We keep losing etch-tool business because we buy in the RF source. I want our own 13.56 MHz generator: a rack unit that feeds the matching network of a plasma chamber with up to 2,500 W into 50 ohms. Plan on 600 a year. It sits mid-market, so cost counts, but not at the price of downtime. Stay inside the ISM band (±7 kHz), with the third harmonic at least 40 dB down. Plasmas misbehave, so it must keep running with 400 W reflected. Operators in cleanroom gloves set the watts and start and stop it at the front; the tool does the same remotely.

It goes into a 4U EIA-310 slot (fixings 465.1 x 101.6 mm, opening 450 mm) on support rails, no more than 650 mm behind the rack face with our connectors, under 30 kg. Each handle must take a 300 N pull. Supply is 208 V three-phase from an L21-30 outlet, under 16 A a phase. The tool gives us 4.5 L/min of water at 20 to 30 °C and 5 bar, through G1/4 unions into female ports. Prove it at 8 bar, warm the water by 10 K at most, and let it touch no aluminium. Room air is 5 to 40 °C. The load cable needs a 7-16 female socket, the tool's control lead a 25-pin D-sub socket with 4-40 locks.

Opening a cover or the tool's interlock must cut the power without relying on software, and leave under 60 V inside after 5 s. A technician must be able to change a failed RF power stage without opening the water circuit. We're a normal power-electronics house: sheet metal, machining, winding, board assembly and test here or nearby, with moulders, casters, extruders, platers and catalogue suppliers on call.

The designer's answer:

**What 2,500 W means inside 4U**

At 50 ohms, 2,500 W is √(2500 × 50) = 354 V and 7.1 A rms. I budget 3,850 W from the mains, so 1,350 W becomes heat. Air alone would need 1350 / (1.2 × 1000 × 10) = 0.11 m³/s for a 10 K rise, a lot to push through a crowded 4U box. The water takes the heat of the semiconductors, and two 60 mm fans move air over the coils, chokes and capacitors.

The mains current is 3850 / (√3 × 208) = 10.7 A at unity power factor. A rectifier with a good choke comes to between 11 and 12 A.

**One plate, two faces**

The main choice is where the cold plate goes. On the floor, with everything on top, the boards, rings and mains units cover about 152,000 mm² of a 417 x 476 mm plate. That is three quarters of it before any wiring, and nothing would stand between a 100 kHz power bridge and the RF. So the plate lies at mid-height. Mains and DC sit above it, RF below, with a 16 mm aluminium plate between them and nearly 76 mm of height on each side. It is also the frame: the side walls screw to its edges.

The water may not touch aluminium, which rules out drilled channels. A solid copper plate of that size would weigh 417 × 476 × 16 mm × 8.9 g/cm³ = 28 kg, nearly the whole allowance. I use 6061 aluminium, 8.6 kg before cutting, with one soft copper tube, 10 mm across with a 1 mm wall, bonded into a milled serpentine. The tube has no joint within the plate. Its groove is 12 mm wide, so a bent tube can stray 1 mm either way in its filled epoxy. It opens on the RF face, where the densest heat is.

The tube ends are silver brazed into turned brass fittings with the G1/4 ports. A union's tightening torque would twist soft copper, so a fork in the plate holds each 30 mm hexagon on two flats, with 0.4 mm of play.

**Making and steering the power**

The flanged RF MOSFETs I can buy give 750 W each. A single push-pull pair would need 1,250 W from each, so I use two pairs, at 625 W a transistor. Each pair works into 25 ohms, and 1,250 W there is 250 V peak between drains, or 125 V a side. That sets a rail of about 130 V. A ferrite transformer with copper tubes as its one-turn primary and two turns of PTFE wire as its secondary raises 25 ohms to 100. Two of these combine to 50.

Power could be set by the drive on a fixed rail, but efficiency falls with the drain swing. At 500 W the swing is 45% of full, so an 84% stage drops to about 38% and loses some 800 W, more than at full power. I vary the rail instead. The rectified mains gives a 280 V bus, and a bridge drives a 20:14 isolating transformer for 0 to 150 V.

Each pair sits on a 130 x 60 x 10 mm copper spreader. Two legs of the water tube run beneath it, each 15 mm to the side of a transistor. Four M4 screws outside the board's edge hold the spreader to the plate.

The low-pass filter has three air coils of 3 mm wire, 5.5 turns on a 15 mm radius: 0.59 µH, or 50 ohms at 13.56 MHz. A 200 ohm, 800 W resistor absorbs any difference between the amplifiers. With one dead it takes about half of the other's 1,250 W. The directional sensor has its own milled box directly behind the output socket, so it measures what leaves the unit.

**Stopping without software**

The tool's interlock, both cover switches, the flow switch and three thermal switches lie in series with the contactor's coil. Any one opens it. A relay then discharges the 940 µF bus through 1 kilohm. From the idle bus's 208 × √2 = 294 V, that takes 0.94 s × ln(294/60) = 1.5 s to 60 V.

**Keeping RF in and letting air through**

Air enters the rear panel below the plate, passes forward over the RF section and through a perforated screen, rises at the front, and is blown back over the DC section to vents in both side walls, above the plate. In the top cover they would have only 3.5 mm to the end of the 4U space; beside the walls your 450 mm opening leaves 14.5 mm. Each wall has 192 vent holes. The 24 V supply stands 4 mm from 80 of the left wall's, and the other 304 still outnumber the inlet's 256. The holes of inlet, screen and vents are 4 mm, tiny beside the wavelength.

The case is 5052 sheet, 2 mm for walls and panels and 1.5 mm for covers. It is laser cut and bent with one inside radius, so 600 sets a year need no dedicated dies. A conversion coat lets the seams conduct. Clinch nuts give thin sheet a proper M4 thread. The covers have uneven hole patterns, so each goes on only one way, and the bottom one has flush front screws that pass a shelf's edge.

**The front, in gloves**

The front panel is 4 mm aluminium, laser cut, bevelled on a mill and painted. Keys are about 34 x 17 mm and stand 1 mm proud. With 0.3 mm of travel they never sink below the panel. Their flanges stay 0.7 mm behind it, so tolerances don't hold a switch down. Knob and keys are moulded ABS, which forms the crush ribs that grip their shafts.

The handles are 8 mm steel bar. A 300 N pull at mid-span, taken as simply supported over 127 mm, gives 300 × 127 / 4 = 9,500 N·mm and 189 MPa, against a yield of 235. A 6 mm bar would see 449 MPa.

**Other pieces and bought parts**

Spreaders and sensor box are milled. The three large ring cores are wound, centred on their bolts by sawn phenolic bushes, and clamped between silicone pads. Breaker, mains filter, contactor, 24 V supply, fans, display, connectors, semiconductors and cores are catalogue parts.

**Order of assembly**

1. Braze the fittings, bond the tube into the plate, pressure test.
2. Build the RF face, then the DC face. The converter's power devices are screwed down before they are soldered, so their legs aren't strained.
3. Add the fitted-out rear panel, side walls, sub-panel and front.
4. Lay the harnesses, fit the mains screen, test and tune, then close the sensor lid and covers.

**Check against the brief**

The model doesn't yet have the change required below before release: it still shows the contactor and 24 V supply inside the unit.

- 2,500 W, third harmonic at −40 dB, 400 W reflected: to be tested. The RF capacitor values need confirming on the first unit. Control starts lowering power at 500 W reflected.
- Frequency: met. A 50 ppm crystal strays 0.7 kHz, and you allow 7.
- Rack: met for size. The panel is 482.6 x 177 mm, the body 431 mm over its side screws, and the gland ends 567 mm behind the rack face, which leaves 83 mm for your connectors. Whether they and their cables' bends fit in that is to be worked out from your parts. The side vents open into the 14.5 mm that your 450 mm opening leaves beside each wall; the airflow through that gap is to be tested at 40 °C. The vents start 99 mm above the panel's lower edge, and the upright sides of the support rails must end below them.
- Mass: met, 23 kg against your 30.
- Handles: the bar holds by calculation; the pull through screws and panels is to be tested.
- Mains: met on the 3,850 W budget, 11 to 12 A where you allow 16.
- Water: met for warming. Even with 600 W reflected turned to heat, and flow down at the switch's 3.5 L/min, 1950 / 244 = 8 K, under your 10 K. It wets copper, brass, silver braze and the flow switch's seal, but no aluminium. At 8 bar the tube wall sees 0.8 × 4 / 1 = 3.2 MPa; tightness is tested on every unit.
- Connections: met, with the 7-16, G1/4, D-sub and L21-30 parts.
- Room air at 40 °C: to be tested.
- Power cut without software: met for the DC bus and the RF amplifiers, by the series loop.
- Under 60 V in 5 s: missed on the mains side. Breaker, filter, 24 V supply and the contactor's input stay at 208 V until the breaker is opened, and the breaker's own input until the cord is unplugged. The bus takes 1.5 s and the rail an estimated 2 s, to be tested. Before release the contactor and 24 V supply must move into a closed box at the outlet end of the cord, so that the loop cuts the mains before it enters the unit. That costs the box and a low-voltage lead along the cord, and the filter's discharge is to be tested as well. Still to be worked out are the box's size and fixing, its glands, a fuse for the 24 V supply, and the lead's way in through the rear panel.
- Changing a power stage: met inside the unit only. Once the clamp bar over the output transformer and its posts are off, board, transistors and spreader unscrew as a block, and the tube stays put. But the RF side opens from below, so the unit must leave the rack, and undoing its plain G1/4 unions opens the water circuit. It needs hoses long enough to draw it out and turn it over, or self-closing couplings. Which can your tool have?
- Gloves and remote control: to be tested. The D-sub carries the lines for RF on and the setpoint.
- Cost: not costed.
- Downtime: not shown. Repair times and the lives of the fans and bus capacitors are to be worked out.

Some weak spots stay open until you say whether you can live with the downtime they bring. The mains cord travels coiled on the cover and must come off before the unit goes in. A leaking tube means a new plate assembly. Changing a converter transistor means unsoldering it. The power sensor needs a yearly calibration.

design.py (build123d, millimetres) builds the pieces and their assembly, and ends with product, the parts list, where each made piece names the folder of its shop programs. Its other words: bodies: what moves as one, the first standing still; joins: how the copies of a body hold; joints: a tree, each at 0 in the pose drawn; holds_by: the pair that keeps a setting, or hand, or load; stops: copies that meet at the end of a range; order: each copy with the way it comes from, and how far; show: about six seconds of the product at work; part_of: the larger machine; yearly: how many are made in a year; spec: the ratings, loads, sizes and flows of such a product; harnesses: wires and cables with their ends, holds and runs, cut to length. Part 1 of 3:

FILE: design.py
"""Water-cooled 13.56 MHz, 2500 W RF generator for a 19 inch rack.

Above the cold plate: breaker, mains filter, contactor, rectifier, precharge, 280 V bus and a 100 kHz bridge that gives 0 to 150 V.
Below it: crystal driver, two push-pull amplifiers, combiner, low-pass filter and power sensor.
On a rail of about 130 V each amplifier gives 1250 W into 25 ohms, which are 100 ohms after its 1:2 transformer.
"""
from build123d import *


# Front panel; places on it are measured from its middle
PANEL_W, PANEL_H, PANEL_T, PANEL_CORNER, COUNTERSINK = 482.6, 177, 4, 1, 9
MID = PANEL_H / 2
RACK_PITCH, RACK_SLOT = (465.1, 101.6), (11, 7)  # EIA-310
PANEL_SCREWS = [(x, y) for x in (-177.8, -50.8, 50.8, 177.8) for y in (-72, 72)]
HANDLE_PITCH, HANDLE_D, HANDLE_REACH, HANDLE_BEND, HANDLE_TAP = (402, 127), 8, 23, 11, 8
FERRULE_D, FERRULE_TIP, FERRULE_BORE, FERRULE_H, FERRULE_FLOOR = 13, 10, 8.1, 5, 1.5
DISPLAY_AT, KNOB_AT = (-91.5, 38.5), (-91.5, 0)
WINDOW_OPENING, WINDOW_BEVEL, WINDOW = (119, 25), 2.5, (132, 36, 2)
KEYS = [(-137, 0), (-46, 0), (136, 38.5), (136, 0)]  # mode, step, RF on, RF off
KEY_OPENING, KEY_BEVEL, KEY_PLAY = (35.5, 18), 1, 0.5
KEY_H, KEY_FLANGE, KEY_WALL, KEY_TRAVEL, LAMP_X, LAMP_D = 7.2, 1.5, 2, 0.3, -10.5, 3
KEY_GAP, LAMP_L = 0.7, 16  # the gap behind the panel keeps tolerances from pressing a switch
KNOB_D, KNOB_H, KNOB_WALL, KNOB_GAP = 38, 13, 2.5, 1.5
DIMPLE_BALL, DIMPLE_DEPTH, DIMPLE_R, DIMPLE_ANGLE = 7, 1.4, 12, 125
SHAFT_D, SHAFT_FLAT, HUB_L = 6, 1.5, 9  # encoder shaft and key plungers
HUB_PLAY, RIB_D, RIB_BITE = 0.08, 1, 0.15  # their sockets grip by crush ribs

# Chassis
BODY_W, BODY_H, DEPTH = 424.5, 170.8, 545
SHEET, COVER_T, BEND_R, FLANGE, SKIRT = 2, 1.5, 2, 21, 24
BODY_L = DEPTH - PANEL_T
COVER_PLAY, COVER_HOLE = 0.25, 5  # room for the scatter of the bends, inside each skirt and round the screws
PAN_W, PAN_H = BODY_W - 2 * (COVER_T + COVER_PLAY + SHEET), BODY_H - 2 * COVER_T
WALL_H, SKIRT_SCREW_DROP = 162, 15
COVER_SCREW_X = (-152.4, -50.8, 50.8, 152.4)
FLOOR_SCREW_X, FLOOR_HEAD = (-160, -60, 60, 160), 7  # the front heads lie flush and pass a shelf's edge
SKIRT_SCREW_Y = (-200, 20, 200)  # uneven, so that a cover goes on one way only
CORNER_SCREW_Z, PLATE_SCREW_Y = (-45, 45), (-180, -60, 60, 180)
END_ROWS = (-(BODY_L - FLANGE) / 2, (BODY_L - FLANGE) / 2)
VENT_D, VENT_PITCH, VENT_COUNT, VENT_AT = 4, 6.35, (24, 8), (170.5, 34.7)  # in each side wall, between plate and skirt
CLEAR, CLINCH_HOLE, PITCH = {3: 3.4, 4: 4.5, 5: 5.5}, 5.4, {3: 0.5, 4: 0.7, 5: 0.8}
FRONT_POSTS, FRONT_POST = [(x, y) for x in (-137, KNOB_AT[0], -30, 136) for y in (-21, 65)], (4.2, 14)
MODULE, MODULE_GLASS, MODULE_PITCH = (146, 43, 1.6), (134, 31, 7), (139, 36)  # its characters fill 102 x 18.5
HEADER, HEADER_Y = (35.5, 2.5, 2.5), 17  # the display stands on spacers as high as its pin header
DISPLAY_CUTOUT, KEY_CUTOUT, PASS_HOLE = (136, 40), (44, 26), 12
ENCODER_BUSH, ENCODER_SEAT = 9, 9.2  # the sub panel bears the side loads of the knob
INTERLOCK_AT, INTERLOCK_PITCH = (-100, 54), 22  # cover switch on each side wall

# Rear panel
INLET_COUNT, INLET_AT = (32, 8), (-40, -42)
GLAND_AT, GLAND_D, EARTH_AT, EARTH_D = (-60, 46), 25, (-135, 46), 5
LOCK_T, EARTH_NUT_H, LUG_T = 0.6, 4.7, 1
BREAKER_AT, BREAKER_SCREWS, BREAKER_CUTOUT, POLE, TOGGLE_THROW = (70, 44), (38, 42), (50, 24), 19, 50
PORT_AT, PORT_PITCH, PORT_CUTOUT, PORT_HOLE = (160, 58), 47.04, (42.5, 11.5), 3.2  # 25-pin D-sub, IEC 60807-3
PORT_EARS, PORT_THREAD = (PORT_PITCH + PORT_HOLE, PORT_HOLE), (2.84, 0.635)  # 4-40 UNC
JACK_AT, JACK_PITCH, JACK_HOLE = (110, -40), 24.7, 12  # 7-16 jack, IEC 61169-4

# Cooling
PLATE_T, PLATE_FRONT, PLATE_REAR = 16, 66, 542
CORNER_CUT = (7.5, 42)  # the plate's rear corners pass inside the rear panel's flanges
TAP_DEPTH = {3: 8, 4: 9, 5: 11.5}
TUBE_D, TUBE_WALL = 10, 1
GROOVE_W, GROOVE_DEPTH, BOND = 12, 10.2, 0.05  # the bent tube may stray 1 to each side in its bed of filled epoxy
TUBE_LEGS, TUBE_PITCH, TUBE_FRONT, TUBE_REAR = 6, 70, 150, 365  # front and rear: centres of the bends
TUBE_X, TUBE_Z = (TUBE_LEGS - 1) * TUBE_PITCH / 2, GROOVE_DEPTH - BOND - (TUBE_D + PLATE_T) / 2
FITTING_AF, FITTING_L, SPIGOT_D, SPIGOT_L, SOCKET_D, SOCKET_L, WATER_BORE = 30, 36, 24, 16, 10.1, 10, 8
FORK_W, FORK_Y, FORK_R = FITTING_AF + 0.4, 498, 8.5  # a fork of the plate takes a union's torque on two flats of the fitting
G_THREAD, G_PITCH, G_CORE, G_DEPTH, CHAMBER_DEPTH = 13.16, 1.337, 11.8, 17, 35  # G1/4 port, ISO 1179-1: 13 of full thread
RELIEF, FLOW_PORT_D, FLOW_PORT_Z, FLOW_PORT_DEPTH = (21.7, 3), 10, -12, 12
TUBE_END = DEPTH - SHEET - FITTING_L + SOCKET_L
WIREWAY_AT, WIREWAY_D, WIREWAY_BEVEL, SENSOR_WAY_AT, SENSOR_WAY_D = (140, 148), 30, 2, (195, 470), 12
PARTITION, PARTITION_Y, PARTITION_SCREW_X, FOOT = (PAN_W - 1, 75.5), 68, (-193, 0, 193), 22
RIBBON_X, RIBBON_NOTCH = 150, (28, 8)
FANS, FAN, FAN_PITCH, FAN_HOLE = [(-55, 38), (55, 38)], (60, 60, 25), 50, 57
SCREEN, SCREEN_ROOF, SCREEN_AT, SCREEN_SCREW_X = (110, 66), 100, (112, 465), (-40, 40)
SHIELD, SHIELD_SCREW_X, SHIELD_VENT_AT, SHIELD_VENTS = (PAN_W - 1, 91.5), (-150, -50, 50, 150), (0, -34), (48, 8)

# DC section
AUX_AT, FILTER_AT, CONTACTOR_AT, RECTIFIER_AT = (-156, 450), (-25, 437), (-150, 295), (-150, 215)
AUX_HOLES, FILTER_HOLES, CONTACTOR_HOLES = [(-42, -44), (42, 44)], [(-41, -24), (41, 24)], [(-12, -34), (17, 34)]
LINK_AT, TRANSFORMER_AT, CHOKE_AT = (-155, 145), (-5, 348), (75, 348)
LINK_CORE, TRANSFORMER_CORE, CHOKE_CORE, COMBINER_CORE = (74, 45, 35), (63, 38, 25), (62, 33, 25), (36, 23, 13)
BUILD, LAYER = 4, 3  # depth of a choke's winding, and of a transformer's
DISC_D, DISC_T, PAD_D, PAD_HOLE, PAD_T = 60, 5, 76, 5.5, 2
LINK_BUSH, TRANSFORMER_BUSH, CHOKE_BUSH = (36, 42), (25, 36), (24, 32)  # they centre the wound rings on their bolts
SQUEEZED = 0.85 * PAD_T  # under a bolt tightened to 1 N m; its thread lock is left off
DEVICE_X, DEVICE_ROWS, LEG_REACH, LEG_PITCH = 91, (-10, 12, 34, 56), 20, 5.45  # TO-247
STRIP, DEVICE_OFFSET, LEG_HOLE = (26, 90, 0.5), 4.5, 1.6  # offset: from the screw to the middle of the case

# RF section, seen from below
SPREADER, SPREADER_BOLTS, SPREADER_SCREWS = (130, 60, 10), (114, 46), [(-33, 20), (33, 20)]
SPREADER_NOTCH, NOTCH_R = (32, 14), 6.5  # 4 clear of the feed choke's pads under the board
RF_FET_X, RF_FET_PITCH, RF_FET_WINDOW, THERMAL_AT = 20, 28, (76, 14), (57, 6)
SLEEVE, SLEEVE_X, SLEEVE_Y = (26, 12.8, 28.5), 13.5, 53
BAR, BAR_PITCH, BAR_POST = (102, 20, 5), 90, 30  # it holds the sleeves by a pad of its own size, squeezed by 1
BAR_HOLE, BAR_PAD_HOLE = 3.6, 6
FEED_CORE, FEED_BUILD, FEED_WIRE, FEED_AT, FEED_LEADS = (23, 14, 7), 2.5, 1.6, (0, 22), [(-9, 0), (-3, 9), (9, 0), (3, 9)]
INPUT_CORE, INPUT_BUILD, INPUT_WIRE, INPUT_AT = (12.7, 7.2, 4.9), 0.8, 0.6, (0, -37.5)
INPUT_LEADS = [(-3, -4), (3, -4), (-3, 4), (3, 4)]
SPACER_T, LEAD_L, LEAD_PLAY = 3, 3, 0.2
PRIMARY_TUBE, END_PLATE, END_PLATE_T, END_PLATE_BORE, BUNDLE_D = (12.5, 0.5, 61), (24, 26), 1, 12.65, 6
RF_FET_TABS = [(0, -9.5, 6), (0, 9.5, 10), (-8, -9.5, 3), (8, -9.5, 3)]  # gate, drain, source, source
BALANCE_FLANGE, BALANCE_HOLES, BALANCE_TAB_X, BALANCE_TAB_HOLE = (26, 48, 3), (13, 42), 17, 3.2
COIL_WIRE, COIL_R, COIL_PITCH, COIL_TURNS, COIL_LEG = 3, 15, 6, 5.5, 27  # 0.59 uH: 50 ohms at 13.56 MHz
COIL_L, COIL_RISE, COIL_HOLE = COIL_TURNS * COIL_PITCH, 25, 3.2
COIL_FEET = [(COIL_L / 2, -COIL_R), (-COIL_L / 2, COIL_R)]
COMBINER_LEADS, COMBINER_WIRE = [(-15, 0), (-4, 14), (15, 0), (4, 14)], 2
COILS, COMBINER_AT, BALANCE_AT = [(45, 24), (-15, 24), (-75, 24)], (0, -22), (0, -40)
BOX, BOX_POCKET, BOX_CORNER, BOX_FLOOR, BOX_JACK_Z = (72, 66, 38), (56, 44), 8.5, 6, 19
LID_SCREWS = [(x, y) for x in (-32, 32) for y in (-27, 7)]
BOX_TAP, BOX_PORT_DEPTH, FEEDTHROUGH_Y, FEEDTHROUGH_Z = 7, 12, (7, 0, -7), 18
N_THREAD, N_PITCH, N_HOLE, N_PLUG_L = (15.88, 1.058), 18.26, 10, 46  # type N, IEC 61169-16
LINE_D, LINE_L, SENSOR_CORE, SENSOR_BUILD, SENSOR_WINDOW = 2.8, 27, (16, 9.6, 6.3), 0.5, (17.2, 7.4)

# Boards: size, middle and screw holes
PCB, POST = 1.6, 10
DISPLAY_BOARD = (344, 100), (0, 22), FRONT_POSTS
CONTROL_BOARD = (90, 190), (0, 0), [(x, y) for x in (-39, 39) for y in (-89, 0, 89)]
CONVERTER_BOARD = (150, 170), (0, 0), [(-69, -79), (69, -79), (-69, 79), (69, 79), (12, -56), (0, 58)]
DRIVER_BOARD = (160, 56), (0, 0), [(x, y) for x in (-74, 74) for y in (-22, 22)]
AMPLIFIER_BOARD = (100, 180), (0, 30), [(x, y) for x in (-45, 45) for y in (-55, 115)]
FILTER_BOARD = (230, 106), (-15, 0), [(x, y) for x in (-124, -45, 94) for y in (-47, 47)]
SENSOR_BOARD = (50, 38), (0, 0), [(-20.5, -14.5), (20.5, 14.5)]
INRUSH_BOARD = (72, 96), (0, 0), [(x, y) for x in (-30, 30) for y in (-42, 42)]
CONTROL_AT, CONVERTER_AT, INRUSH_AT, DRIVER_AT, LOW_PASS_AT = (157, 290), (0, 190), (-85, 335), (0, 98), (0, 418)
AMPLIFIER_AT = [(-70, 228), (70, 228)]
DRIVE_OUT, DRIVE_IN, SMA_H, SMA_LEGS = [(-60, 10), (60, 10)], (0, -52), 9.5, 5.08
FILTER_OUT, COAX_PINS, COAX_HOLE = (-110, 39), [(5, 0), (-10, 0)], 2
FRONT_NETS = "+5V GND RS E D4 D5 D6 D7 KEY1 KEY2 KEY3 KEY4 ENC1 ENC2 LAMP1 LAMP2"  # pin orders of the plugs
CONVERTER_NETS, DRIVER_NETS = "+24V GND VSET STOP IDC", "+24V GND RF_ON LOOP3 SAFE"
SENSOR_NETS, INRUSH_NETS = "FWD GND REFL", "+24V GND SAFE OK"
PORT_NETS = "LOOP0 LOOP1 ON ON_RTN SET SET_RTN FWD_OUT REFL_OUT GND RUNNING FAULT COMMON"

# Wiring: tie mounts on the mains filter and on each face of the plate, with the way of their bundle
TIE_H, MAINS_TIE = 4, (20, 18, 40)
DC_TIES = {"left": (-85, 395, 0), "middle": (0, 395, 0), "right": (85, 395, 0), "fan": (14, 99, 0), "fans": (106, 165, 90),
           "driver": (178, 160, 30), "port": (160, 450, 90), "flow": (180, 440, 90), "sensor": (197, 425, 90)}
RF_TIES = {"wireway": (-95, 140, 0), "rail": (-10, 140, 0), "cover": (140, 120, 0), "balance": (0, 290, 90), "between": (0, 180, 90),
           "coax": (-184, 418, 90)}

# Cord
CORD_D, PLUG_D, PLUG_L, CLAMP_L, PLUG_AT, PLUG_TURN = 16.5, 56, 58, 14, (101, 130), -11
CLAMP, CLAMP_SCREW, CLAMP_SCREW_Y = (26, 42), (3.5, 41), 16
BLADE_R, BLADE, EARTH_PIN, CONTACT_ROOT = 12, (1.5, 9, 18), (5, 22), 8
BOOT_D, BOOT_L, BOOT_AT, BOOT_TURN = 60, 70, (140, 226), -19
STRAP, STRAP_AT, STRAP_TURN, STRANDS = (4.8, 1.2), (98, 497), 60, 3
STRAP_TAIL = [(-3, 26), (13, 54), (38, 62)]


# Patterns and places

def grid(dx, dy, centre=(0, 0)):
    return [(centre[0] + i * dx / 2, centre[1] + j * dy / 2) for i in (-1, 1) for j in (-1, 1)]


def pair(dx, centre=(0, 0)):
    return [(centre[0] + i * dx / 2, centre[1]) for i in (-1, 1)]


def on(frames, points, z=0, turn=Rot()):
    """The places of points at height z in each of the frames."""
    return [frame * Pos(x, y, z) * turn for frame in frames for x, y in points]


FLIP, UPRIGHT, ABOUT = Rot(0, 180, 0), Rot(90, 0, 0), Rot(0, 0, 180)
SIDEWAYS = Plane.YZ.location
FRONT = Pos(0, 0, MID) * UPRIGHT
SUB_PANEL = FRONT * Pos(0, 0, -PANEL_T)
FASCIA = SUB_PANEL * Pos(0, 0, -FRONT_POST[1])  # the display board's face
REAR = Pos(0, DEPTH, MID) * UPRIGHT
HALVES = [Pos(0, PANEL_T + BODY_L / 2, MID) * turn for turn in (Rot(), FLIP)]
COVERS = [half * Pos(0, 0, -BODY_H / 2) for half in HALVES]
WALLS = [half * Pos(PAN_W / 2, 0, 0) * SIDEWAYS for half in HALVES]
PLATE = Pos(0, 0, MID)
DC, RF = PLATE * Pos(0, 0, PLATE_T / 2), PLATE * FLIP * Pos(0, 0, PLATE_T / 2)
FITTINGS = on([REAR], pair(2 * TUBE_X, (0, TUBE_Z)), SHEET, FLIP * Rot(0, 0, 30))
FLOW_SWITCH = FITTINGS[1] * Pos(0, FITTING_AF / 2, FLOW_PORT_Z) * Rot(-90, 0, 0)
AUX, MAINS_FILTER, CONTACTOR, RECTIFIER = on([DC], [AUX_AT, FILTER_AT, CONTACTOR_AT, RECTIFIER_AT])
CONTROL, CONVERTER, INRUSH = on([DC], [CONTROL_AT, CONVERTER_AT, INRUSH_AT])
DRIVER, LOW_PASS, *AMPLIFIERS = on([RF], [DRIVER_AT, LOW_PASS_AT, *AMPLIFIER_AT])
BALANCE = LOW_PASS * Pos(*BALANCE_AT)
BALANCE_SEATS = on([BALANCE], grid(*BALANCE_HOLES), BALANCE_FLANGE[2])
LINK, TRANSFORMER, CHOKE = TOROIDS = on([DC], [LINK_AT, TRANSFORMER_AT, CHOKE_AT], SQUEEZED)
TOROID_TOPS = [LINK * Pos(0, 0, LINK_CORE[2] + 2 * BUILD), TRANSFORMER * Pos(0, 0, TRANSFORMER_CORE[2] + 4 * LAYER),
               CHOKE * Pos(0, 0, CHOKE_CORE[2] + 2 * BUILD)]
PADS = on(TOROIDS, [(0, 0)], -SQUEEZED) + on(TOROID_TOPS, [(0, 0)], SQUEEZED - PAD_T)
MOSFETS = on([CONVERTER], [(-DEVICE_X, y) for y in DEVICE_ROWS], STRIP[2])
DIODES = on([CONVERTER], [(DEVICE_X, y) for y in DEVICE_ROWS], STRIP[2], ABOUT)
STRIP_Y = sum(DEVICE_ROWS) / len(DEVICE_ROWS)
STRIPS = [CONVERTER * Pos(0, STRIP_Y) * turn * Pos(DEVICE_OFFSET - DEVICE_X, 0) for turn in (Rot(), ABOUT)]
FAN_WALL = DC * Pos(0, PARTITION_Y) * UPRIGHT
SCREEN_WALL = DC * Pos(*SCREEN_AT) * Rot(0, 0, -90) * UPRIGHT
SHIELD_WALL = PLATE * Pos(0, PLATE_FRONT) * UPRIGHT
FAN_PLACES = on([FAN_WALL], FANS, -SHEET, FLIP)
RF_FETS = on(AMPLIFIERS, pair(2 * RF_FET_X), SPREADER[2])
THERMALS = on(AMPLIFIERS, [THERMAL_AT], SPREADER[2]) + BALANCE_SEATS[:1]
FEEDS, INPUTS = on(AMPLIFIERS, [FEED_AT], POST + PCB), on(AMPLIFIERS, [INPUT_AT], POST + PCB + INPUT_BUILD)
BINOCULARS = on(AMPLIFIERS, [(0, SLEEVE_Y + SLEEVE[2])], POST + PCB + SLEEVE[0] / 2)  # middle of each output transformer
BORES = on(BINOCULARS, pair(2 * SLEEVE_X), 0, UPRIGHT)
DRIVE_JACKS = on([DRIVER], DRIVE_OUT, POST + PCB) + on(AMPLIFIERS, [DRIVE_IN], POST + PCB)
COMBINER = LOW_PASS * Pos(*COMBINER_AT, POST + PCB)
SENSOR = Pos(JACK_AT[0], DEPTH - SHEET - BOX[1] / 2, MID + JACK_AT[1] + BOX_JACK_Z) * FLIP
LINE = SENSOR * Pos(0, 0, BOX_JACK_Z) * UPRIGHT
BREAKER, PORT, EARTH = on([REAR], [BREAKER_AT, PORT_AT, EARTH_AT], SHEET)
EARTH_LOCKS = [EARTH, EARTH * Pos(0, 0, LOCK_T + EARTH_NUT_H + LUG_T)]  # one on the panel, one on the cord's lug
TOGGLE = BREAKER * Pos(0, 0, 4) * FLIP
JACK, GLAND = on([REAR], [JACK_AT, GLAND_AT], 0, FLIP)
INTERLOCKS = on(WALLS, [INTERLOCK_AT], 0, FLIP)
TIES = {name: face * Pos(x, y) * Rot(0, 0, turn) for face, ties in ((DC, DC_TIES), (RF, RF_TIES))
        for name, (x, y, turn) in ties.items()} | {"mains": MAINS_FILTER * Pos(MAINS_TIE)}
TOP = MID + BODY_H / 2
PLUG = Pos(*PLUG_AT, TOP + PLUG_D / 2) * Rot(0, 0, PLUG_TURN) * UPRIGHT
BOOT = Pos(*BOOT_AT, TOP + BOOT_D / 2) * Rot(0, 0, BOOT_TURN) * UPRIGHT
CORD_TIE = Pos(*STRAP_AT, TOP + STRAP[1] + STRANDS * CORD_D / 2) * Rot(0, 0, STRAP_TURN) * UPRIGHT
BLADES = [Rot(0, 0, turn) for turn in range(0, 360, 90)]

MODULE_HOLES = grid(*MODULE_PITCH, DISPLAY_AT)
COVER_HOLES = [(x, y) for x in COVER_SCREW_X for y in END_ROWS]
FLOOR_HOLES, GLIDE_HOLES = ([(x, y) for x in FLOOR_SCREW_X] for y in END_ROWS)  # the domed rear heads are level with the panel's edge
WALL_NUTS = [(y, s * (BODY_H / 2 - SKIRT_SCREW_DROP)) for s in (-1, 1) for y in SKIRT_SCREW_Y]
WALL_HOLES = [(y, 0) for y in PLATE_SCREW_Y] + [(y, z) for y in END_ROWS for z in CORNER_SCREW_Z]
REAR_HOLES = {CLEAR[3]: grid(*BREAKER_SCREWS, BREAKER_AT) + grid(JACK_PITCH, JACK_PITCH, JACK_AT),
              EARTH_D: [EARTH_AT], JACK_HOLE: [JACK_AT], SPIGOT_D + 1: pair(2 * TUBE_X, (0, TUBE_Z)), GLAND_D + 0.5: [GLAND_AT]}
FAN_NUTS = [p for fan in FANS for p in grid(FAN_PITCH, FAN_PITCH, fan)]
STRIP_HOLES = [(-DEVICE_OFFSET, y - STRIP_Y) for y in DEVICE_ROWS]
WALL_SCREWS = on(WALLS, WALL_HOLES, SHEET)
COVER_SCREWS = (on(COVERS[1:], COVER_HOLES, 0, FLIP) + on(COVERS[:1], GLIDE_HOLES, 0, FLIP)
                + on(WALLS, WALL_NUTS, SHEET + COVER_PLAY + COVER_T))
FLOOR_SCREWS = on(COVERS[:1], FLOOR_HOLES, 0, FLIP)
SHIELD_HOLES = [(x, 0) for x in SHIELD_SCREW_X]
INTERLOCK_SCREWS = on(WALLS, pair(INTERLOCK_PITCH, INTERLOCK_AT), SHEET)
PARTITION_FEET = [FAN_WALL * Pos(x, SHEET, -FOOT / 2) * Rot(-90, 0, 0) for x in PARTITION_SCREW_X]
SCREEN_FEET = [SCREEN_WALL * Pos(x, SHEET, -FOOT / 2) * Rot(-90, 0, 0) for x in SCREEN_SCREW_X]
UNIT_SCREWS = on([AUX], AUX_HOLES, SHEET) + on([MAINS_FILTER], FILTER_HOLES, SHEET) + on([CONTACTOR], CONTACTOR_HOLES, SHEET)
DECK_SCREWS = UNIT_SCREWS + PARTITION_FEET + on([SHIELD_WALL], SHIELD_HOLES, SHEET)
DC_POSTS = on([CONTROL], CONTROL_BOARD[2]) + on([CONVERTER], CONVERTER_BOARD[2]) + on([INRUSH], INRUSH_BOARD[2])
RF_POSTS = on([DRIVER], DRIVER_BOARD[2]) + on(AMPLIFIERS, AMPLIFIER_BOARD[2]) + on([LOW_PASS], FILTER_BOARD[2])
SENSOR_POSTS = on([SENSOR], SENSOR_BOARD[2], BOX_FLOOR)
BAR_HOLES = pair(BAR_PITCH, (0, SLEEVE_Y + SLEEVE[2]))
BAR_FEET, BAR_SCREWS = on(AMPLIFIERS, BAR_HOLES), on(AMPLIFIERS, BAR_HOLES, POST + PCB + BAR_POST + BAR[2])
BARS = on(BINOCULARS, [(0, 0)], BAR_POST - SLEEVE[0] / 2)
BALANCE_SCREWS = [BALANCE_SEATS[0] * Pos(0, 0, PCB), *BALANCE_SEATS[1:]]  # the first also holds a thermal switch
SPREADER_FIXINGS = on(AMPLIFIERS, grid(*SPREADER_BOLTS), SPREADER[2])


def plan(places):
    return [(round(p.position.X, 2), round(p.position.Y, 2)) for p in places]


DC_TAPS = {3: plan(DC_POSTS + MOSFETS + DIODES), 4: plan(UNIT_SCREWS + PARTITION_FEET + SCREEN_FEET + [RECTIFIER]), 5: plan(TOROIDS)}
RF_TAPS = {3: plan(RF_POSTS + BAR_FEET + BALANCE_SCREWS), 4: plan(SPREADER_FIXINGS)}
EDGE_TAPS = [PLATE.inverse() * p for p in on(WALLS, [(y, 0) for y in PLATE_SCREW_Y]) + on([SHIELD_WALL], SHIELD_HOLES)]
SPREADER_TAPS = [p for fet in pair(2 * RF_FET_X) for p in pair(RF_FET_PITCH, fet)] + SPREADER_SCREWS + [THERMAL_AT]
FLANGE_SCREWS = on(AMPLIFIERS, SPREADER_TAPS, SPREADER[2] + PCB)
JACK_SEAT = Pos(0, BOX[1] / 2, BOX_JACK_Z) * Rot(-90, 0, 0)
N_SEAT = Pos(0, -BOX[1] / 2, BOX_JACK_Z) * UPRIGHT
JACK_TAPS = on([JACK_SEAT], grid(JACK_PITCH, JACK_PITCH)) + on([N_SEAT], grid(N_PITCH, N_PITCH))
BOX_PORTS = [(JACK_HOLE, JACK_SEAT), (N_HOLE, N_SEAT)]
FEEDTHROUGH_SEATS = [Pos(-BOX[0] / 2, y, FEEDTHROUGH_Z) * Rot(0, -90, 0) for y in FEEDTHROUGH_Y]


def flange_nuts(side):
    """Nut seats inside the four flanges of an end panel; side is the way that they point along z."""
    seats = [(turn, x, PAN_H) for turn, row in ((0, COVER_SCREW_X), (180, FLOOR_SCREW_X)) for x in row]
    seats += [(turn, x, PAN_W) for turn in (90, 270) for x in CORNER_SCREW_Z]
    return [Rot(0, 0, turn) * Pos(x, size / 2 - SHEET, side * FLANGE / 2) * UPRIGHT for turn, x, size in seats]


NUTS = {"Front nut": [SUB_PANEL * p for p in flange_nuts(-1)] + on([SUB_PANEL], PANEL_SCREWS, -SHEET, FLIP),
        "Rear nut": [REAR * p for p in flange_nuts(1)], "Partition nut": on([FAN_WALL], FAN_NUTS),
        "Right nut": on(WALLS[:1], WALL_NUTS, 0, FLIP), "Left nut": on(WALLS[1:], WALL_NUTS, 0, FLIP)}


# Features

STAND = (Align.CENTER, Align.CENTER, Align.MIN)
CUT = Mode.SUBTRACT


def block(size, z=0, at=((0, 0),), mode=Mode.ADD):
    with Locations((0, 0, z)), Locations(*at):
        Box(*size, align=STAND, mode=mode)


def boss(d, height, z=0, at=((0, 0),), mode=Mode.ADD):
    with Locations((0, 0, z)), Locations(*at):
        Cylinder(d / 2, height, align=STAND, mode=mode)


def holes(d, at=((0, 0),), depth=None):
    with Locations(*at):
        Hole(d / 2, depth)


def tapped(d, at, depth):
    holes(d, at, depth)
    holes(d - PITCH[d], at, depth + 3 * PITCH[d])


def hexagon(across, height, z=0):
    with BuildPart() as part:
        with BuildSketch(Plane.XY.offset(z)):
            RegularPolygon(across / 2, 6, major_radius=False)
        extrude(amount=height)
    return part.part


def ring(outside, bore, height):
    with BuildPart() as part:
        boss(outside, height)
        holes(bore)
    return part.part


def channel(width, leg, length, t):
    """Sheet bent to a U that opens toward +z and runs along y."""
    with BuildPart() as part:
        with BuildSketch(Plane.XZ) as section:
            Rectangle(width, leg, align=(Align.CENTER, Align.MIN))
            fillet(section.vertices().group_by(Axis.Y)[0], BEND_R + t)
            with Locations((0, t)):
                RectangleRounded(width - 2 * t, 2 * leg, BEND_R, align=(Align.CENTER, Align.MIN), mode=CUT)
        extrude(amount=length / 2, both=True)
    return part.part


def pan(side):
    """An end panel with four flanges and their nut holes."""
    bends = 2 * (BEND_R + SHEET)
    with BuildPart() as part:
        with Locations(Rot() if side > 0 else FLIP):
            add(channel(PAN_W, FLANGE, PAN_H - bends, SHEET))
            add(channel(PAN_H, FLANGE, PAN_W - bends, SHEET), rotation=(0, 0, 90))
        holes(CLINCH_HOLE, flange_nuts(side), SHEET)
    return part.part


def angle(size, screw_x=()):
    """A wall in the xy plane with a foot toward -z."""
    with BuildPart() as part:
        with BuildSketch(Plane.YZ) as section:
            Polygon((0, 0), (0, -FOOT), (SHEET, -FOOT), (SHEET, -SHEET), (size[1], -SHEET), (size[1], 0), align=None)
            fillet(section.vertices().sort_by_distance((SHEET, -SHEET, 0))[0], BEND_R)
            fillet(section.vertices().sort_by_distance((0, 0, 0))[0], BEND_R + SHEET)
        extrude(amount=size[0] / 2, both=True)
        for x in screw_x:
            holes(CLEAR[4], [Pos(x, 0, -FOOT / 2) * UPRIGHT], SHEET)
    return part.part


def crush_ribs(length, z, reaches):
    """Ribs evenly round a socket; reaches: how far the shaft's surface lies from the axis at each."""
    boss(RIB_D, length, z, [Rot(0, 0, 360 * k / len(reaches)) * Pos(reach - RIB_BITE + RIB_D / 2, 0)
                            for k, reach in enumerate(reaches)])


def perforate(at, count):
    with Locations(at), GridLocations(VENT_PITCH, VENT_PITCH, *count):
        Hole(VENT_D / 2, SHEET)


# Front

def make_front_panel():
    with BuildPart() as part:
        with BuildSketch():
            RectangleRounded(PANEL_W, PANEL_H, PANEL_CORNER)
            with Locations(*grid(*RACK_PITCH)):
                SlotOverall(*RACK_SLOT, mode=CUT)
        extrude(amount=-PANEL_T)
        for at, opening, bevel in (([DISPLAY_AT], WINDOW_OPENING, WINDOW_BEVEL), (KEYS, KEY_OPENING, KEY_BEVEL)):
            with BuildSketch(), Locations(*at):
                SlotOverall(*opening)
            extrude(amount=-PANEL_T, mode=CUT)
            chamfer(part.edges(Select.LAST).group_by(Axis.Z)[-1], bevel)
        with Locations(*PANEL_SCREWS):
            CounterSinkHole(CLEAR[4] / 2, COUNTERSINK / 2, counter_sink_angle=90)
        holes(CLEAR[4], grid(*HANDLE_PITCH))
        holes(PASS_HOLE, [KNOB_AT])
    return part.part


def make_handle():
    half = HANDLE_PITCH[1] / 2
    with BuildPart() as part:
        with BuildLine(Plane.YZ):
            FilletPolyline((-half, 0), (-half, HANDLE_REACH), (half, HANDLE_REACH), (half, 0), radius=HANDLE_BEND)
        with BuildSketch(), Locations((0, -half)):
            Circle(HANDLE_D / 2)
        sweep()
        holes(4, [(0, -half), (0, half)], HANDLE_TAP)
    return part.part


def make_ferrule():
    with BuildPart() as part:
        boss(FERRULE_D, FERRULE_FLOOR)
        with Locations((0, 0, FERRULE_FLOOR)):
            Cone(FERRULE_D / 2, FERRULE_TIP / 2, FERRULE_H - FERRULE_FLOOR, align=STAND)
        boss(FERRULE_BORE, FERRULE_H, FERRULE_FLOOR, mode=CUT)
        holes(CLEAR[4])
    return part.part


def make_window():
    with BuildPart() as part:
        with BuildSketch():
            RectangleRounded(*WINDOW[:2], BEND_R)
        extrude(amount=WINDOW[2])
    return part.part


def make_key(lamp=False):
    length, width = (size - 2 * KEY_PLAY for size in KEY_OPENING)
    with BuildPart() as part:
        with BuildSketch():
            SlotOverall(length + 4, width + 4)  # flange behind the panel
        extrude(amount=KEY_FLANGE)
        with BuildSketch(Plane.XY.offset(KEY_FLANGE)):
            SlotOverall(length, width)
        extrude(amount=KEY_H - KEY_FLANGE, taper=1)
        fillet(part.edges().group_by(Axis.Z)[-1], 1.2)
        with BuildSketch():
            SlotOverall(length - 2 * KEY_WALL, width - 2 * KEY_WALL)
        extrude(amount=KEY_H - KEY_WALL, taper=1, mode=CUT)
        Cone(4.4, 4.5, KEY_H - KEY_WALL, align=STAND)  # socket for the switch's plunger
        boss(SHAFT_D + 2 * HUB_PLAY, KEY_H - KEY_WALL, mode=CUT)
        crush_ribs(KEY_H - KEY_WALL - 1, 1, [SHAFT_D / 2] * 6)
        if lamp:
            holes(LAMP_D + 0.15, [(LAMP_X, 0)])
    return part.part


def make_lamp_key():
    return make_key(lamp=True)


def make_knob():
    hollow = KNOB_H - KNOB_WALL
    with BuildPart() as part:
        Cone(KNOB_D / 2, KNOB_D / 2 - 0.5, KNOB_H, align=STAND)
        fillet(part.edges().sort_by(Axis.Z)[-1], 0.6)
        with Locations((0, 0, KNOB_H + DIMPLE_BALL - DIMPLE_DEPTH)), PolarLocations(DIMPLE_R, 1, DIMPLE_ANGLE):
            Sphere(DIMPLE_BALL, rotation=(90, 0, 0), mode=CUT)
        Cone(KNOB_D / 2 - 2, KNOB_D / 2 - KNOB_WALL, hollow, align=STAND, mode=CUT)
        with Locations((0, 0, hollow - HUB_L)):
            Cone(4.8, 5, HUB_L, align=STAND)
        with BuildSketch(Plane.XY.offset(hollow - HUB_L)):  # D bore for the flatted shaft
            Circle(SHAFT_D / 2 + 2 * HUB_PLAY)
            split(bisect_by=Plane.YZ.offset(SHAFT_FLAT + 2 * HUB_PLAY), keep=Keep.BOTTOM)
        extrude(amount=HUB_L, taper=0.6, mode=CUT)
        crush_ribs(HUB_L - 1, hollow - HUB_L + 1, [SHAFT_FLAT] + [SHAFT_D / 2] * 4)
    return part.part


# Chassis

def cover():
    with BuildPart() as part:
        add(channel(BODY_W, SKIRT, BODY_L, COVER_T))
        holes(COVER_HOLE, on([SIDEWAYS], [(y, SKIRT_SCREW_DROP) for y in SKIRT_SCREW_Y]))
    return part.part


def make_bottom_cover():
    with BuildPart() as part:
        add(cover())
        holes(COVER_HOLE, GLIDE_HOLES)
        with Locations(*on([Pos()], FLOOR_HOLES, 0, FLIP)):
            CounterSinkHole(COVER_HOLE / 2, FLOOR_HEAD / 2, counter_sink_angle=90)
    return part.part


def make_top_cover():
    with BuildPart() as part:
        add(cover())
        holes(COVER_HOLE, COVER_HOLES)
    return part.part


def side_wall(vent_at):
    with BuildPart() as part:
        block((BODY_L, WALL_H, SHEET))
        holes(CLEAR[4], WALL_HOLES)
        holes(CLINCH_HOLE, WALL_NUTS)
        holes(CLEAR[3], pair(INTERLOCK_PITCH, INTERLOCK_AT))
        perforate(vent_at, VENT_COUNT)
    return part.part


def make_right_wall():
    return side_wall(VENT_AT)


def make_left_wall():  # it stands upside down, so its vents too lie above the plate
    return side_wall((VENT_AT[0], -VENT_AT[1]))


def make_sub_panel():
    with BuildPart() as part:
        add(pan(-1))
        block((*DISPLAY_CUTOUT, SHEET), -SHEET, [DISPLAY_AT], CUT)
        block((*KEY_CUTOUT, SHEET), -SHEET, KEYS, CUT)
        holes(ENCODER_SEAT, [KNOB_AT], SHEET)
        holes(HANDLE_D, grid(*HANDLE_PITCH), SHEET)
        holes(CLINCH_HOLE, PANEL_SCREWS, SHEET)
        holes(FRONT_POST[0], FRONT_POSTS, SHEET)
    return part.part


def make_rear_panel():
    with BuildPart() as part:
        add(pan(1))
        block((*BREAKER_CUTOUT, SHEET), 0, [BREAKER_AT], CUT)
        block((*PORT_CUTOUT, SHEET), 0, [PORT_AT], CUT)
        with BuildSketch(), Locations(PORT_AT):
            SlotOverall(*PORT_EARS)
        extrude(amount=SHEET, mode=CUT)
        for d, at in REAR_HOLES.items():
            holes(d, at, SHEET)
        perforate(INLET_AT, INLET_COUNT)
    return part.part


def make_fan_partition():
    with BuildPart() as part:
        add(angle(PARTITION, PARTITION_SCREW_X))
        holes(FAN_HOLE, FANS, SHEET)
        holes(CLINCH_HOLE, FAN_NUTS, SHEET)
        block((*RIBBON_NOTCH, SHEET), -SHEET, [(RIBBON_X, PARTITION[1] - RIBBON_NOTCH[1] / 2)], CUT)
    return part.part


def make_mains_screen():  # its roof lies over the breaker's terminals, which can be live with the cover off
    with BuildPart() as part:
        add(angle((SCREEN[0], SCREEN[1] - BEND_R - SHEET), SCREEN_SCREW_X))
        with Locations(Pos(0, SCREEN[1], -SHEET) * Rot(90, 0, 0) * Rot(0, 180, 0)):
            add(angle((SCREEN[0], SCREEN_ROOF)))
    return part.part


def make_rf_screen():  # it shuts the RF section off from the display, and lets the air through
    with BuildPart() as part:
        block((*SHIELD, SHEET), 0, [(0, (PLATE_T - SHIELD[1]) / 2)])
        holes(CLEAR[4], SHIELD_HOLES)
        perforate(SHIELD_VENT_AT, SHIELD_VENTS)
    return part.part


# Cooling

def serpentine():
    with BuildLine(Plane.XY.offset(TUBE_Z)) as path:
        start = (-TUBE_X, TUBE_END)
        for leg in range(TUBE_LEGS - 1):
            x, y, way = start[0], (TUBE_FRONT, TUBE_REAR)[leg % 2], (-1, 1)[leg % 2]
            Line(start, (x, y))
            start = (x + TUBE_PITCH, y)
            ThreePointArc((x, y), (x + TUBE_PITCH / 2, y + way * TUBE_PITCH / 2), start)
        Line(start, (TUBE_X, TUBE_END))
    return path.wire()


def make_cold_plate():
    with BuildPart() as part:
        with BuildSketch():
            x, (dx, dy) = PAN_W / 2, CORNER_CUT
            Polygon((0, PLATE_FRONT), (x, PLATE_FRONT), (x, PLATE_REAR - dy), (x - dx, PLATE_REAR), (0, PLATE_REAR), align=None)
            with Locations((TUBE_X, PLATE_REAR)):
                RectangleRounded(FORK_W, 2 * (PLATE_REAR - FORK_Y), FORK_R, mode=CUT)
            mirror(about=Plane.YZ)
        extrude(amount=PLATE_T / 2, both=True)
        for d, at in ((WIREWAY_D, WIREWAY_AT), (SENSOR_WAY_D, SENSOR_WAY_AT)):
            holes(d, [at])
            chamfer(part.edges(Select.LAST).filter_by(GeomType.CIRCLE), WIREWAY_BEVEL)
        with BuildSketch(Plane.XZ.offset(-TUBE_END)), Locations((-TUBE_X, GROOVE_DEPTH - (GROOVE_W + PLATE_T) / 2)):
            Circle(GROOVE_W / 2)
            Rectangle(GROOVE_W, GROOVE_DEPTH, align=(Align.CENTER, Align.MAX))
        sweep(path=serpentine(), mode=CUT)
        for taps, z in ((DC_TAPS, PLATE_T / 2), (RF_TAPS, -PLATE_T / 2)):
            for d, at in taps.items():
                tapped(d, [(x, y, z) for x, y in at], TAP_DEPTH[d])
        tapped(4, EDGE_TAPS, TAP_DEPTH[4])
    return part.part


def make_water_tube():
    with BuildPart() as part:
        with BuildSketch(Plane.XZ.offset(-TUBE_END)), Locations((-TUBE_X, TUBE_Z)):
            Circle(TUBE_D / 2)
            Circle(TUBE_D / 2 - TUBE_WALL, mode=CUT)
        sweep(path=serpentine())
    return part.part


def make_inlet_fitting():
    with BuildPart() as part:
        add(hexagon(FITTING_AF, FITTING_L, -FITTING_L))
        boss(*RELIEF)
        boss(SPIGOT_D, SPIGOT_L - RELIEF[1], RELIEF[1])  # M24 x 1.5; its end is the seal face, 22 across
        chamfer(part.edges().sort_by(Axis.Z)[-1], 1)
        holes(G_THREAD, [(0, 0, SPIGOT_L)], G_DEPTH)
        holes(G_CORE, [(0, 0, SPIGOT_L)], CHAMBER_DEPTH)
        holes(SOCKET_D, [(0, 0, -FITTING_L)], SOCKET_L)
        holes(WATER_BORE)
    return part.part


def make_outlet_fitting():
    with BuildPart() as part:
        add(make_inlet_fitting())
        holes(FLOW_PORT_D, [Pos(0, FITTING_AF / 2, FLOW_PORT_Z) * UPRIGHT], FLOW_PORT_DEPTH)  # M10 x 1
    return part.part


def make_spreader():
    with BuildPart() as part:
        block(SPREADER)
        with BuildSketch(), Locations((0, SPREADER[1] / 2)):
            RectangleRounded(SPREADER_NOTCH[0], 2 * SPREADER_NOTCH[1], NOTCH_R)
        extrude(amount=SPREADER[2], mode=CUT)
        holes(CLEAR[4], grid(*SPREADER_BOLTS))
        holes(3, SPREADER_TAPS)
    return part.part


def make_insulating_strip():
    with BuildPart() as part:
        block(STRIP)
        holes(CLEAR[3], STRIP_HOLES)
    return part.part


# Wound parts

def core_section(size, build=0):
    """The section of a ring core with rounded edges, grown all round by build."""
    outside, bore, height = size
    with BuildSketch(Plane.XZ) as section, Locations(((outside + bore) / 4, height / 2)):
        RectangleRounded((outside - bore) / 2 + 2 * build, height + 2 * build, 1 + build)
    return section.sketch


def make_core(size):
    with BuildPart() as part:
        revolve(core_section(size).faces())
    return part.part


def winding(core, under, over, gap=(2, 6)):
    """A layer round a ring core; toward -y its turns part for the leads."""
    with BuildPart() as part:
        revolve(core_section(core, over).faces())
        revolve(core_section(core, under).faces(), mode=CUT)
        with Locations((0, -core[0] / 2, core[2] / 2)):
            Box(gap[0], 2 * over + 1, gap[1], mode=CUT)
    return part.part


def make_link_winding():  # 110 turns, 1.9 mH at 14 A
    return winding(LINK_CORE, 0, BUILD)


def make_primary_winding():  # 20 turns
    return winding(TRANSFORMER_CORE, 0, LAYER)


def make_secondary_winding():  # 14 turns: 149 V from mains of 180 V
    return winding(TRANSFORMER_CORE, LAYER, 2 * LAYER, gap=(16, 8))


def make_choke_winding():  # 20 turns, 75 uH
    return winding(CHOKE_CORE, 0, BUILD)


def leaded_winding(core, build, wire, leads, lift=SPACER_T):
    """A winding that stands on four leads, lift above its board."""
    with BuildPart() as part:
        add(winding(core, 0, build, gap=(wire, core[2] / 2)))
        boss(wire, LEAD_L + lift + build / 2, -build - lift - LEAD_L, leads)
    return part.part


def spacer(core, build, wire, leads):
    with BuildPart() as part:
        boss(core[0] + 2 * build, SPACER_T)
        holes(wire + 2 * LEAD_PLAY, leads)
    return part.part


def make_combiner_winding():  # 2 x 4 turns, tapped in the middle
    return leaded_winding(COMBINER_CORE, LAYER, COMBINER_WIRE, COMBINER_LEADS)


def make_combiner_spacer():
    return spacer(COMBINER_CORE, LAYER, COMBINER_WIRE, COMBINER_LEADS)


def make_feed_winding():  # 2 x 5 turns, bifilar: it couples the two drains and shorts their even harmonics
    return leaded_winding(FEED_CORE, FEED_BUILD, FEED_WIRE, FEED_LEADS)


def make_feed_spacer():
    return spacer(FEED_CORE, FEED_BUILD, FEED_WIRE, FEED_LEADS)


def make_input_winding():  # 6 to 5 turns
    return leaded_winding(INPUT_CORE, INPUT_BUILD, INPUT_WIRE, INPUT_LEADS, lift=0)


def make_sensor_winding():  # 40 turns; its two fine ends, soldered to the board, are left off
    return winding(SENSOR_CORE, 0, SENSOR_BUILD, gap=(1, 3))


def make_link_bush():
    return ring(LINK_BUSH[0], CLEAR[5], LINK_BUSH[1])


def make_transformer_bush():
    return ring(TRANSFORMER_BUSH[0], CLEAR[5], TRANSFORMER_BUSH[1])


def make_choke_bush():
    return ring(CHOKE_BUSH[0], CLEAR[5], CHOKE_BUSH[1])


def make_clamp_bar(hole=BAR_HOLE):
    with BuildPart() as part:
        block(BAR)
        holes(hole, pair(BAR_PITCH))
    return part.part


def make_bar_pad():
    return make_clamp_bar(BAR_PAD_HOLE)


def make_clamp_disc():
    return ring(DISC_D, CLEAR[5], DISC_T)


def make_clamp_pad():
    return ring(PAD_D, PAD_HOLE, PAD_T)


def make_primary_tube():
    d, wall, length = PRIMARY_TUBE
    return ring(d, d - 2 * wall, length)


def end_plate(width, bores):
    with BuildPart() as part:
        block((width, END_PLATE[1], END_PLATE_T))
        holes(END_PLATE_BORE, bores)
    return part.part


def make_drain_plate():
    return end_plate(END_PLATE[0], [(0, 0)])


def make_tap_plate():
    return end_plate(END_PLATE[0] + 2 * SLEEVE_X, pair(2 * SLEEVE_X))


def make_output_winding():  # two turns of PTFE wire through both tubes, as one bundle
    d, wall, length = PRIMARY_TUBE
    x = SLEEVE_X - (d / 2 - wall) + BUNDLE_D / 2
    with BuildSketch() as turn:
        SlotCenterToCenter(length, 2 * x, rotation=90)
    with BuildPart() as part:
        with BuildSketch(Plane.XZ), Locations((x, 0)):
            Circle(BUNDLE_D / 2)
        sweep(path=turn.wire())
    return part.part


def make_filter_coil():
    with BuildPart() as part:
        with BuildLine():
            Helix(COIL_PITCH, COIL_L, COIL_R, center=(0, 0, -COIL_L / 2))
        with BuildSketch(Plane.XZ), Locations((COIL_R, -COIL_L / 2)):
            Circle(COIL_WIRE / 2)
        sweep(is_frenet=True)
        with BuildSketch(Plane.XZ), Locations((COIL_R, -COIL_L / 2), (-COIL_R, COIL_L / 2)):
            Circle(COIL_WIRE / 2)
        extrude(amount=COIL_LEG)
    return part.part


# Power sensor

def make_sensor_box():
    with BuildPart() as part:
        block(BOX)
        with BuildSketch(Plane.XY.offset(BOX_FLOOR)):
            RectangleRounded(*BOX_POCKET, BOX_CORNER)
        extrude(amount=BOX[2], mode=CUT)
        holes(3, SENSOR_BOARD[2])
        tapped(3, [(x, y, BOX[2]) for x, y in LID_SCREWS] + JACK_TAPS, BOX_TAP)
        for d, place in BOX_PORTS:
            holes(d, [place], BOX_PORT_DEPTH)
        holes(4, FEEDTHROUGH_SEATS, BOX_PORT_DEPTH)
    return part.part


def make_sensor_line():
    return make_pin(LINE_D, LINE_L)


def make_sensor_lid():
    with BuildPart() as part:
        block((*BOX[:2], SHEET))
        holes(CLEAR[3], LID_SCREWS)
    return part.part


# Boards

def board(size, middle, screws):
    with BuildPart() as part:
        block((*size, PCB), 0, [middle])
        holes(3.2, screws)
    return part.part


def jack_holes(*places):
    holes(1.5, places)
    with Locations(*places):
        holes(1.7, grid(SMA_LEGS, SMA_LEGS))


def make_display_board():
    with BuildPart() as part:
        add(board(*DISPLAY_BOARD))
        holes(2.2, MODULE_HOLES)
    return part.part


def make_control_board():
    return board(*CONTROL_BOARD)


def make_inrush_board():
    return board(*INRUSH_BOARD)


def make_converter_board():
    x = DEVICE_X - LEG_REACH
    with BuildPart() as part:
        add(board(*CONVERTER_BOARD))
        holes(LEG_HOLE, [(-x, y + k * LEG_PITCH) for y in DEVICE_ROWS for k in (-1, 0, 1)])
        holes(LEG_HOLE, [(x, y + k * LEG_PITCH) for y in DEVICE_ROWS for k in (-1, 1)])
    return part.part


def make_driver_board():
    with BuildPart() as part:
        add(board(*DRIVER_BOARD))
        jack_holes(*DRIVE_OUT)
    return part.part


def make_amplifier_board():
    with BuildPart() as part:
        add(board(*AMPLIFIER_BOARD))
        with BuildSketch():
            RectangleRounded(*RF_FET_WINDOW, 1)
        extrude(amount=PCB, mode=CUT)
        holes(3.2, SPREADER_SCREWS + BAR_HOLES)
        with Locations(FEED_AT):
            holes(FEED_WIRE + LEAD_PLAY, FEED_LEADS)
        with Locations(INPUT_AT):
            holes(INPUT_WIRE + LEAD_PLAY, INPUT_LEADS)
        jack_holes(DRIVE_IN)
    return part.part


def make_filter_board():
    with BuildPart() as part:
        add(board(*FILTER_BOARD))
        with Locations(*COILS):
            holes(COIL_HOLE, COIL_FEET)
        with Locations(COMBINER_AT):
            holes(COMBINER_WIRE + LEAD_PLAY, COMBINER_LEADS)
        with Locations(FILTER_OUT):
            holes(COAX_HOLE, COAX_PINS)
        holes(BALANCE_TAB_HOLE, pair(2 * BALANCE_TAB_X, BALANCE_AT))
    return part.part


def make_sensor_board():
    with BuildPart() as part:
        add(board(*SENSOR_BOARD))
        with BuildSketch():
            RectangleRounded(*SENSOR_WINDOW, 1)
        extrude(amount=PCB, mode=CUT)
    return part.part


# Bought fasteners

def make_pan_screw(d, length):
    across, high = {3: (5.6, 2.4), 4: (8, 3.1)}[d]
    with BuildPart() as part:
        boss(across, high)
        fillet(part.edges().sort_by(Axis.Z)[-1], 0.6 * high)
        boss(d, length, -length)
        block((d, d / 5, high), high / 3, [Rot(), Rot(0, 0, 90)], CUT)
    return part.part


def make_cap_screw(d, length):
    with BuildPart() as part:
        boss(1.5 * d + 1, d)
        boss(d, length, -length)
        add(hexagon({2: 1.5, 3: 2.5, 4: 3, 5: 4}[d], d, d / 2), mode=CUT)
    return part.part


def make_flush_screw(head, length):
    with BuildPart() as part:
        Cone(2, head / 2, head / 2 - 2, align=(Align.CENTER, Align.CENTER, Align.MAX))
        boss(4, length, -length)
        add(hexagon(2.5, 1.8, -1.8), mode=CUT)
    return part.part


def make_nut(d, across, height):
    with BuildPart() as part:
        add(hexagon(across, height))
        holes(d)
    return part.part


def make_clinch_nut():
    with BuildPart() as part:
        boss(7.9, 2)
        boss(CLINCH_HOLE, 0.9, -0.9)
        holes(4)
    return part.part


def make_standoff(height, d=3):
    with BuildPart() as part:
        add(hexagon(5, height))
        boss(d, 6, -6)
        holes(d, [(0, 0, height)], 0.7 * height)
    return part.part


def make_pin(d, length):
    with BuildPart() as part:
        boss(d, length)
    return part.part


# Bought units

def make_display():
    with BuildPart() as part:
        block(MODULE)
        block(MODULE_GLASS, MODULE[2])
        block(HEADER, -HEADER[2], [(0, HEADER_Y)])
        holes(2.5, grid(*MODULE_PITCH))
    return part.part


def make_key_switch():
    with BuildPart() as part:
        block((12, 12, 4))
        boss(SHAFT_D + 0.1, 2, 2, mode=CUT)
    return part.part


def make_encoder():
    with BuildPart() as part:
        block((12, 12, 6.5))
        boss(ENCODER_BUSH, 7, 6.5)
        boss(SHAFT_D + 0.06, 7, 6.5, mode=CUT)
    return part.part


def make_encoder_shaft():
    with BuildPart() as part:
        boss(SHAFT_D, 23.5, 6.5)
        block((SHAFT_D, SHAFT_D, 12), 18, [(SHAFT_FLAT + SHAFT_D / 2, 0)], CUT)
    return part.part


def make_breaker():
    with BuildPart() as part:
        block((3 * POLE, 51, 43))
        block((6.3, 0.8, 8), 43, [(k * POLE, y) for k in (-1, 0, 1) for y in (-17, 17)])
        block((44, 22, 11), mode=CUT)
        holes(4.1, [Pos(0, 0, 4) * SIDEWAYS], 25)
        holes(3, grid(*BREAKER_SCREWS), 7)
    return part.part


def make_breaker_toggle():
    with BuildPart() as part:
        with Locations(SIDEWAYS):
            Cylinder(6, 43.6)
            Cylinder(2, 49)
        block((43, 5, 20))
    return part.part


def make_mains_filter():  # the insulated tabs are one with the case
    with BuildPart() as part:
        block((94, 64, SHEET))
        block((70, 64, 40))
        block((90, 6.3, 0.8), 25, [(0, y) for y in (-12, 0, 12)])
        holes(CLEAR[4], FILTER_HOLES)
    return part.part

def make_contactor():
    with BuildPart() as part:
        block((45, 78, SHEET))
        block((45, 58, 42))
        block((45, 30, 57))
        holes(CLEAR[4], CONTACTOR_HOLES)
    return part.part


def make_rectifier():
    with BuildPart() as part:
        block((28.5, 28.5, 10))
        block((6.3, 0.8, 10), 10, [(-10, 10), (0, 10), (10, 10), (-8, -10), (8, -10)])
        holes(CLEAR[4])
    return part.part


def make_auxiliary_supply():
    with BuildPart() as part:
        block((97, 99, 30))
        block((13, 13, 30), SHEET, AUX_HOLES, CUT)
        holes(CLEAR[4], AUX_HOLES)
    return part.part


def make_to247(legs):
    """It lies on its back, with its legs bent up into the board."""
    with BuildPart() as part:
        block((21, 16, 5), 0, [(DEVICE_OFFSET, 0)])
        block((5.6, 1.2, 0.6), 2.4, [(LEG_REACH - 2.5, k * LEG_PITCH) for k in legs])
        block((0.6, 1.2, 10), 2.4, [(LEG_REACH, k * LEG_PITCH) for k in legs])
        holes(3.6)
    return part.part
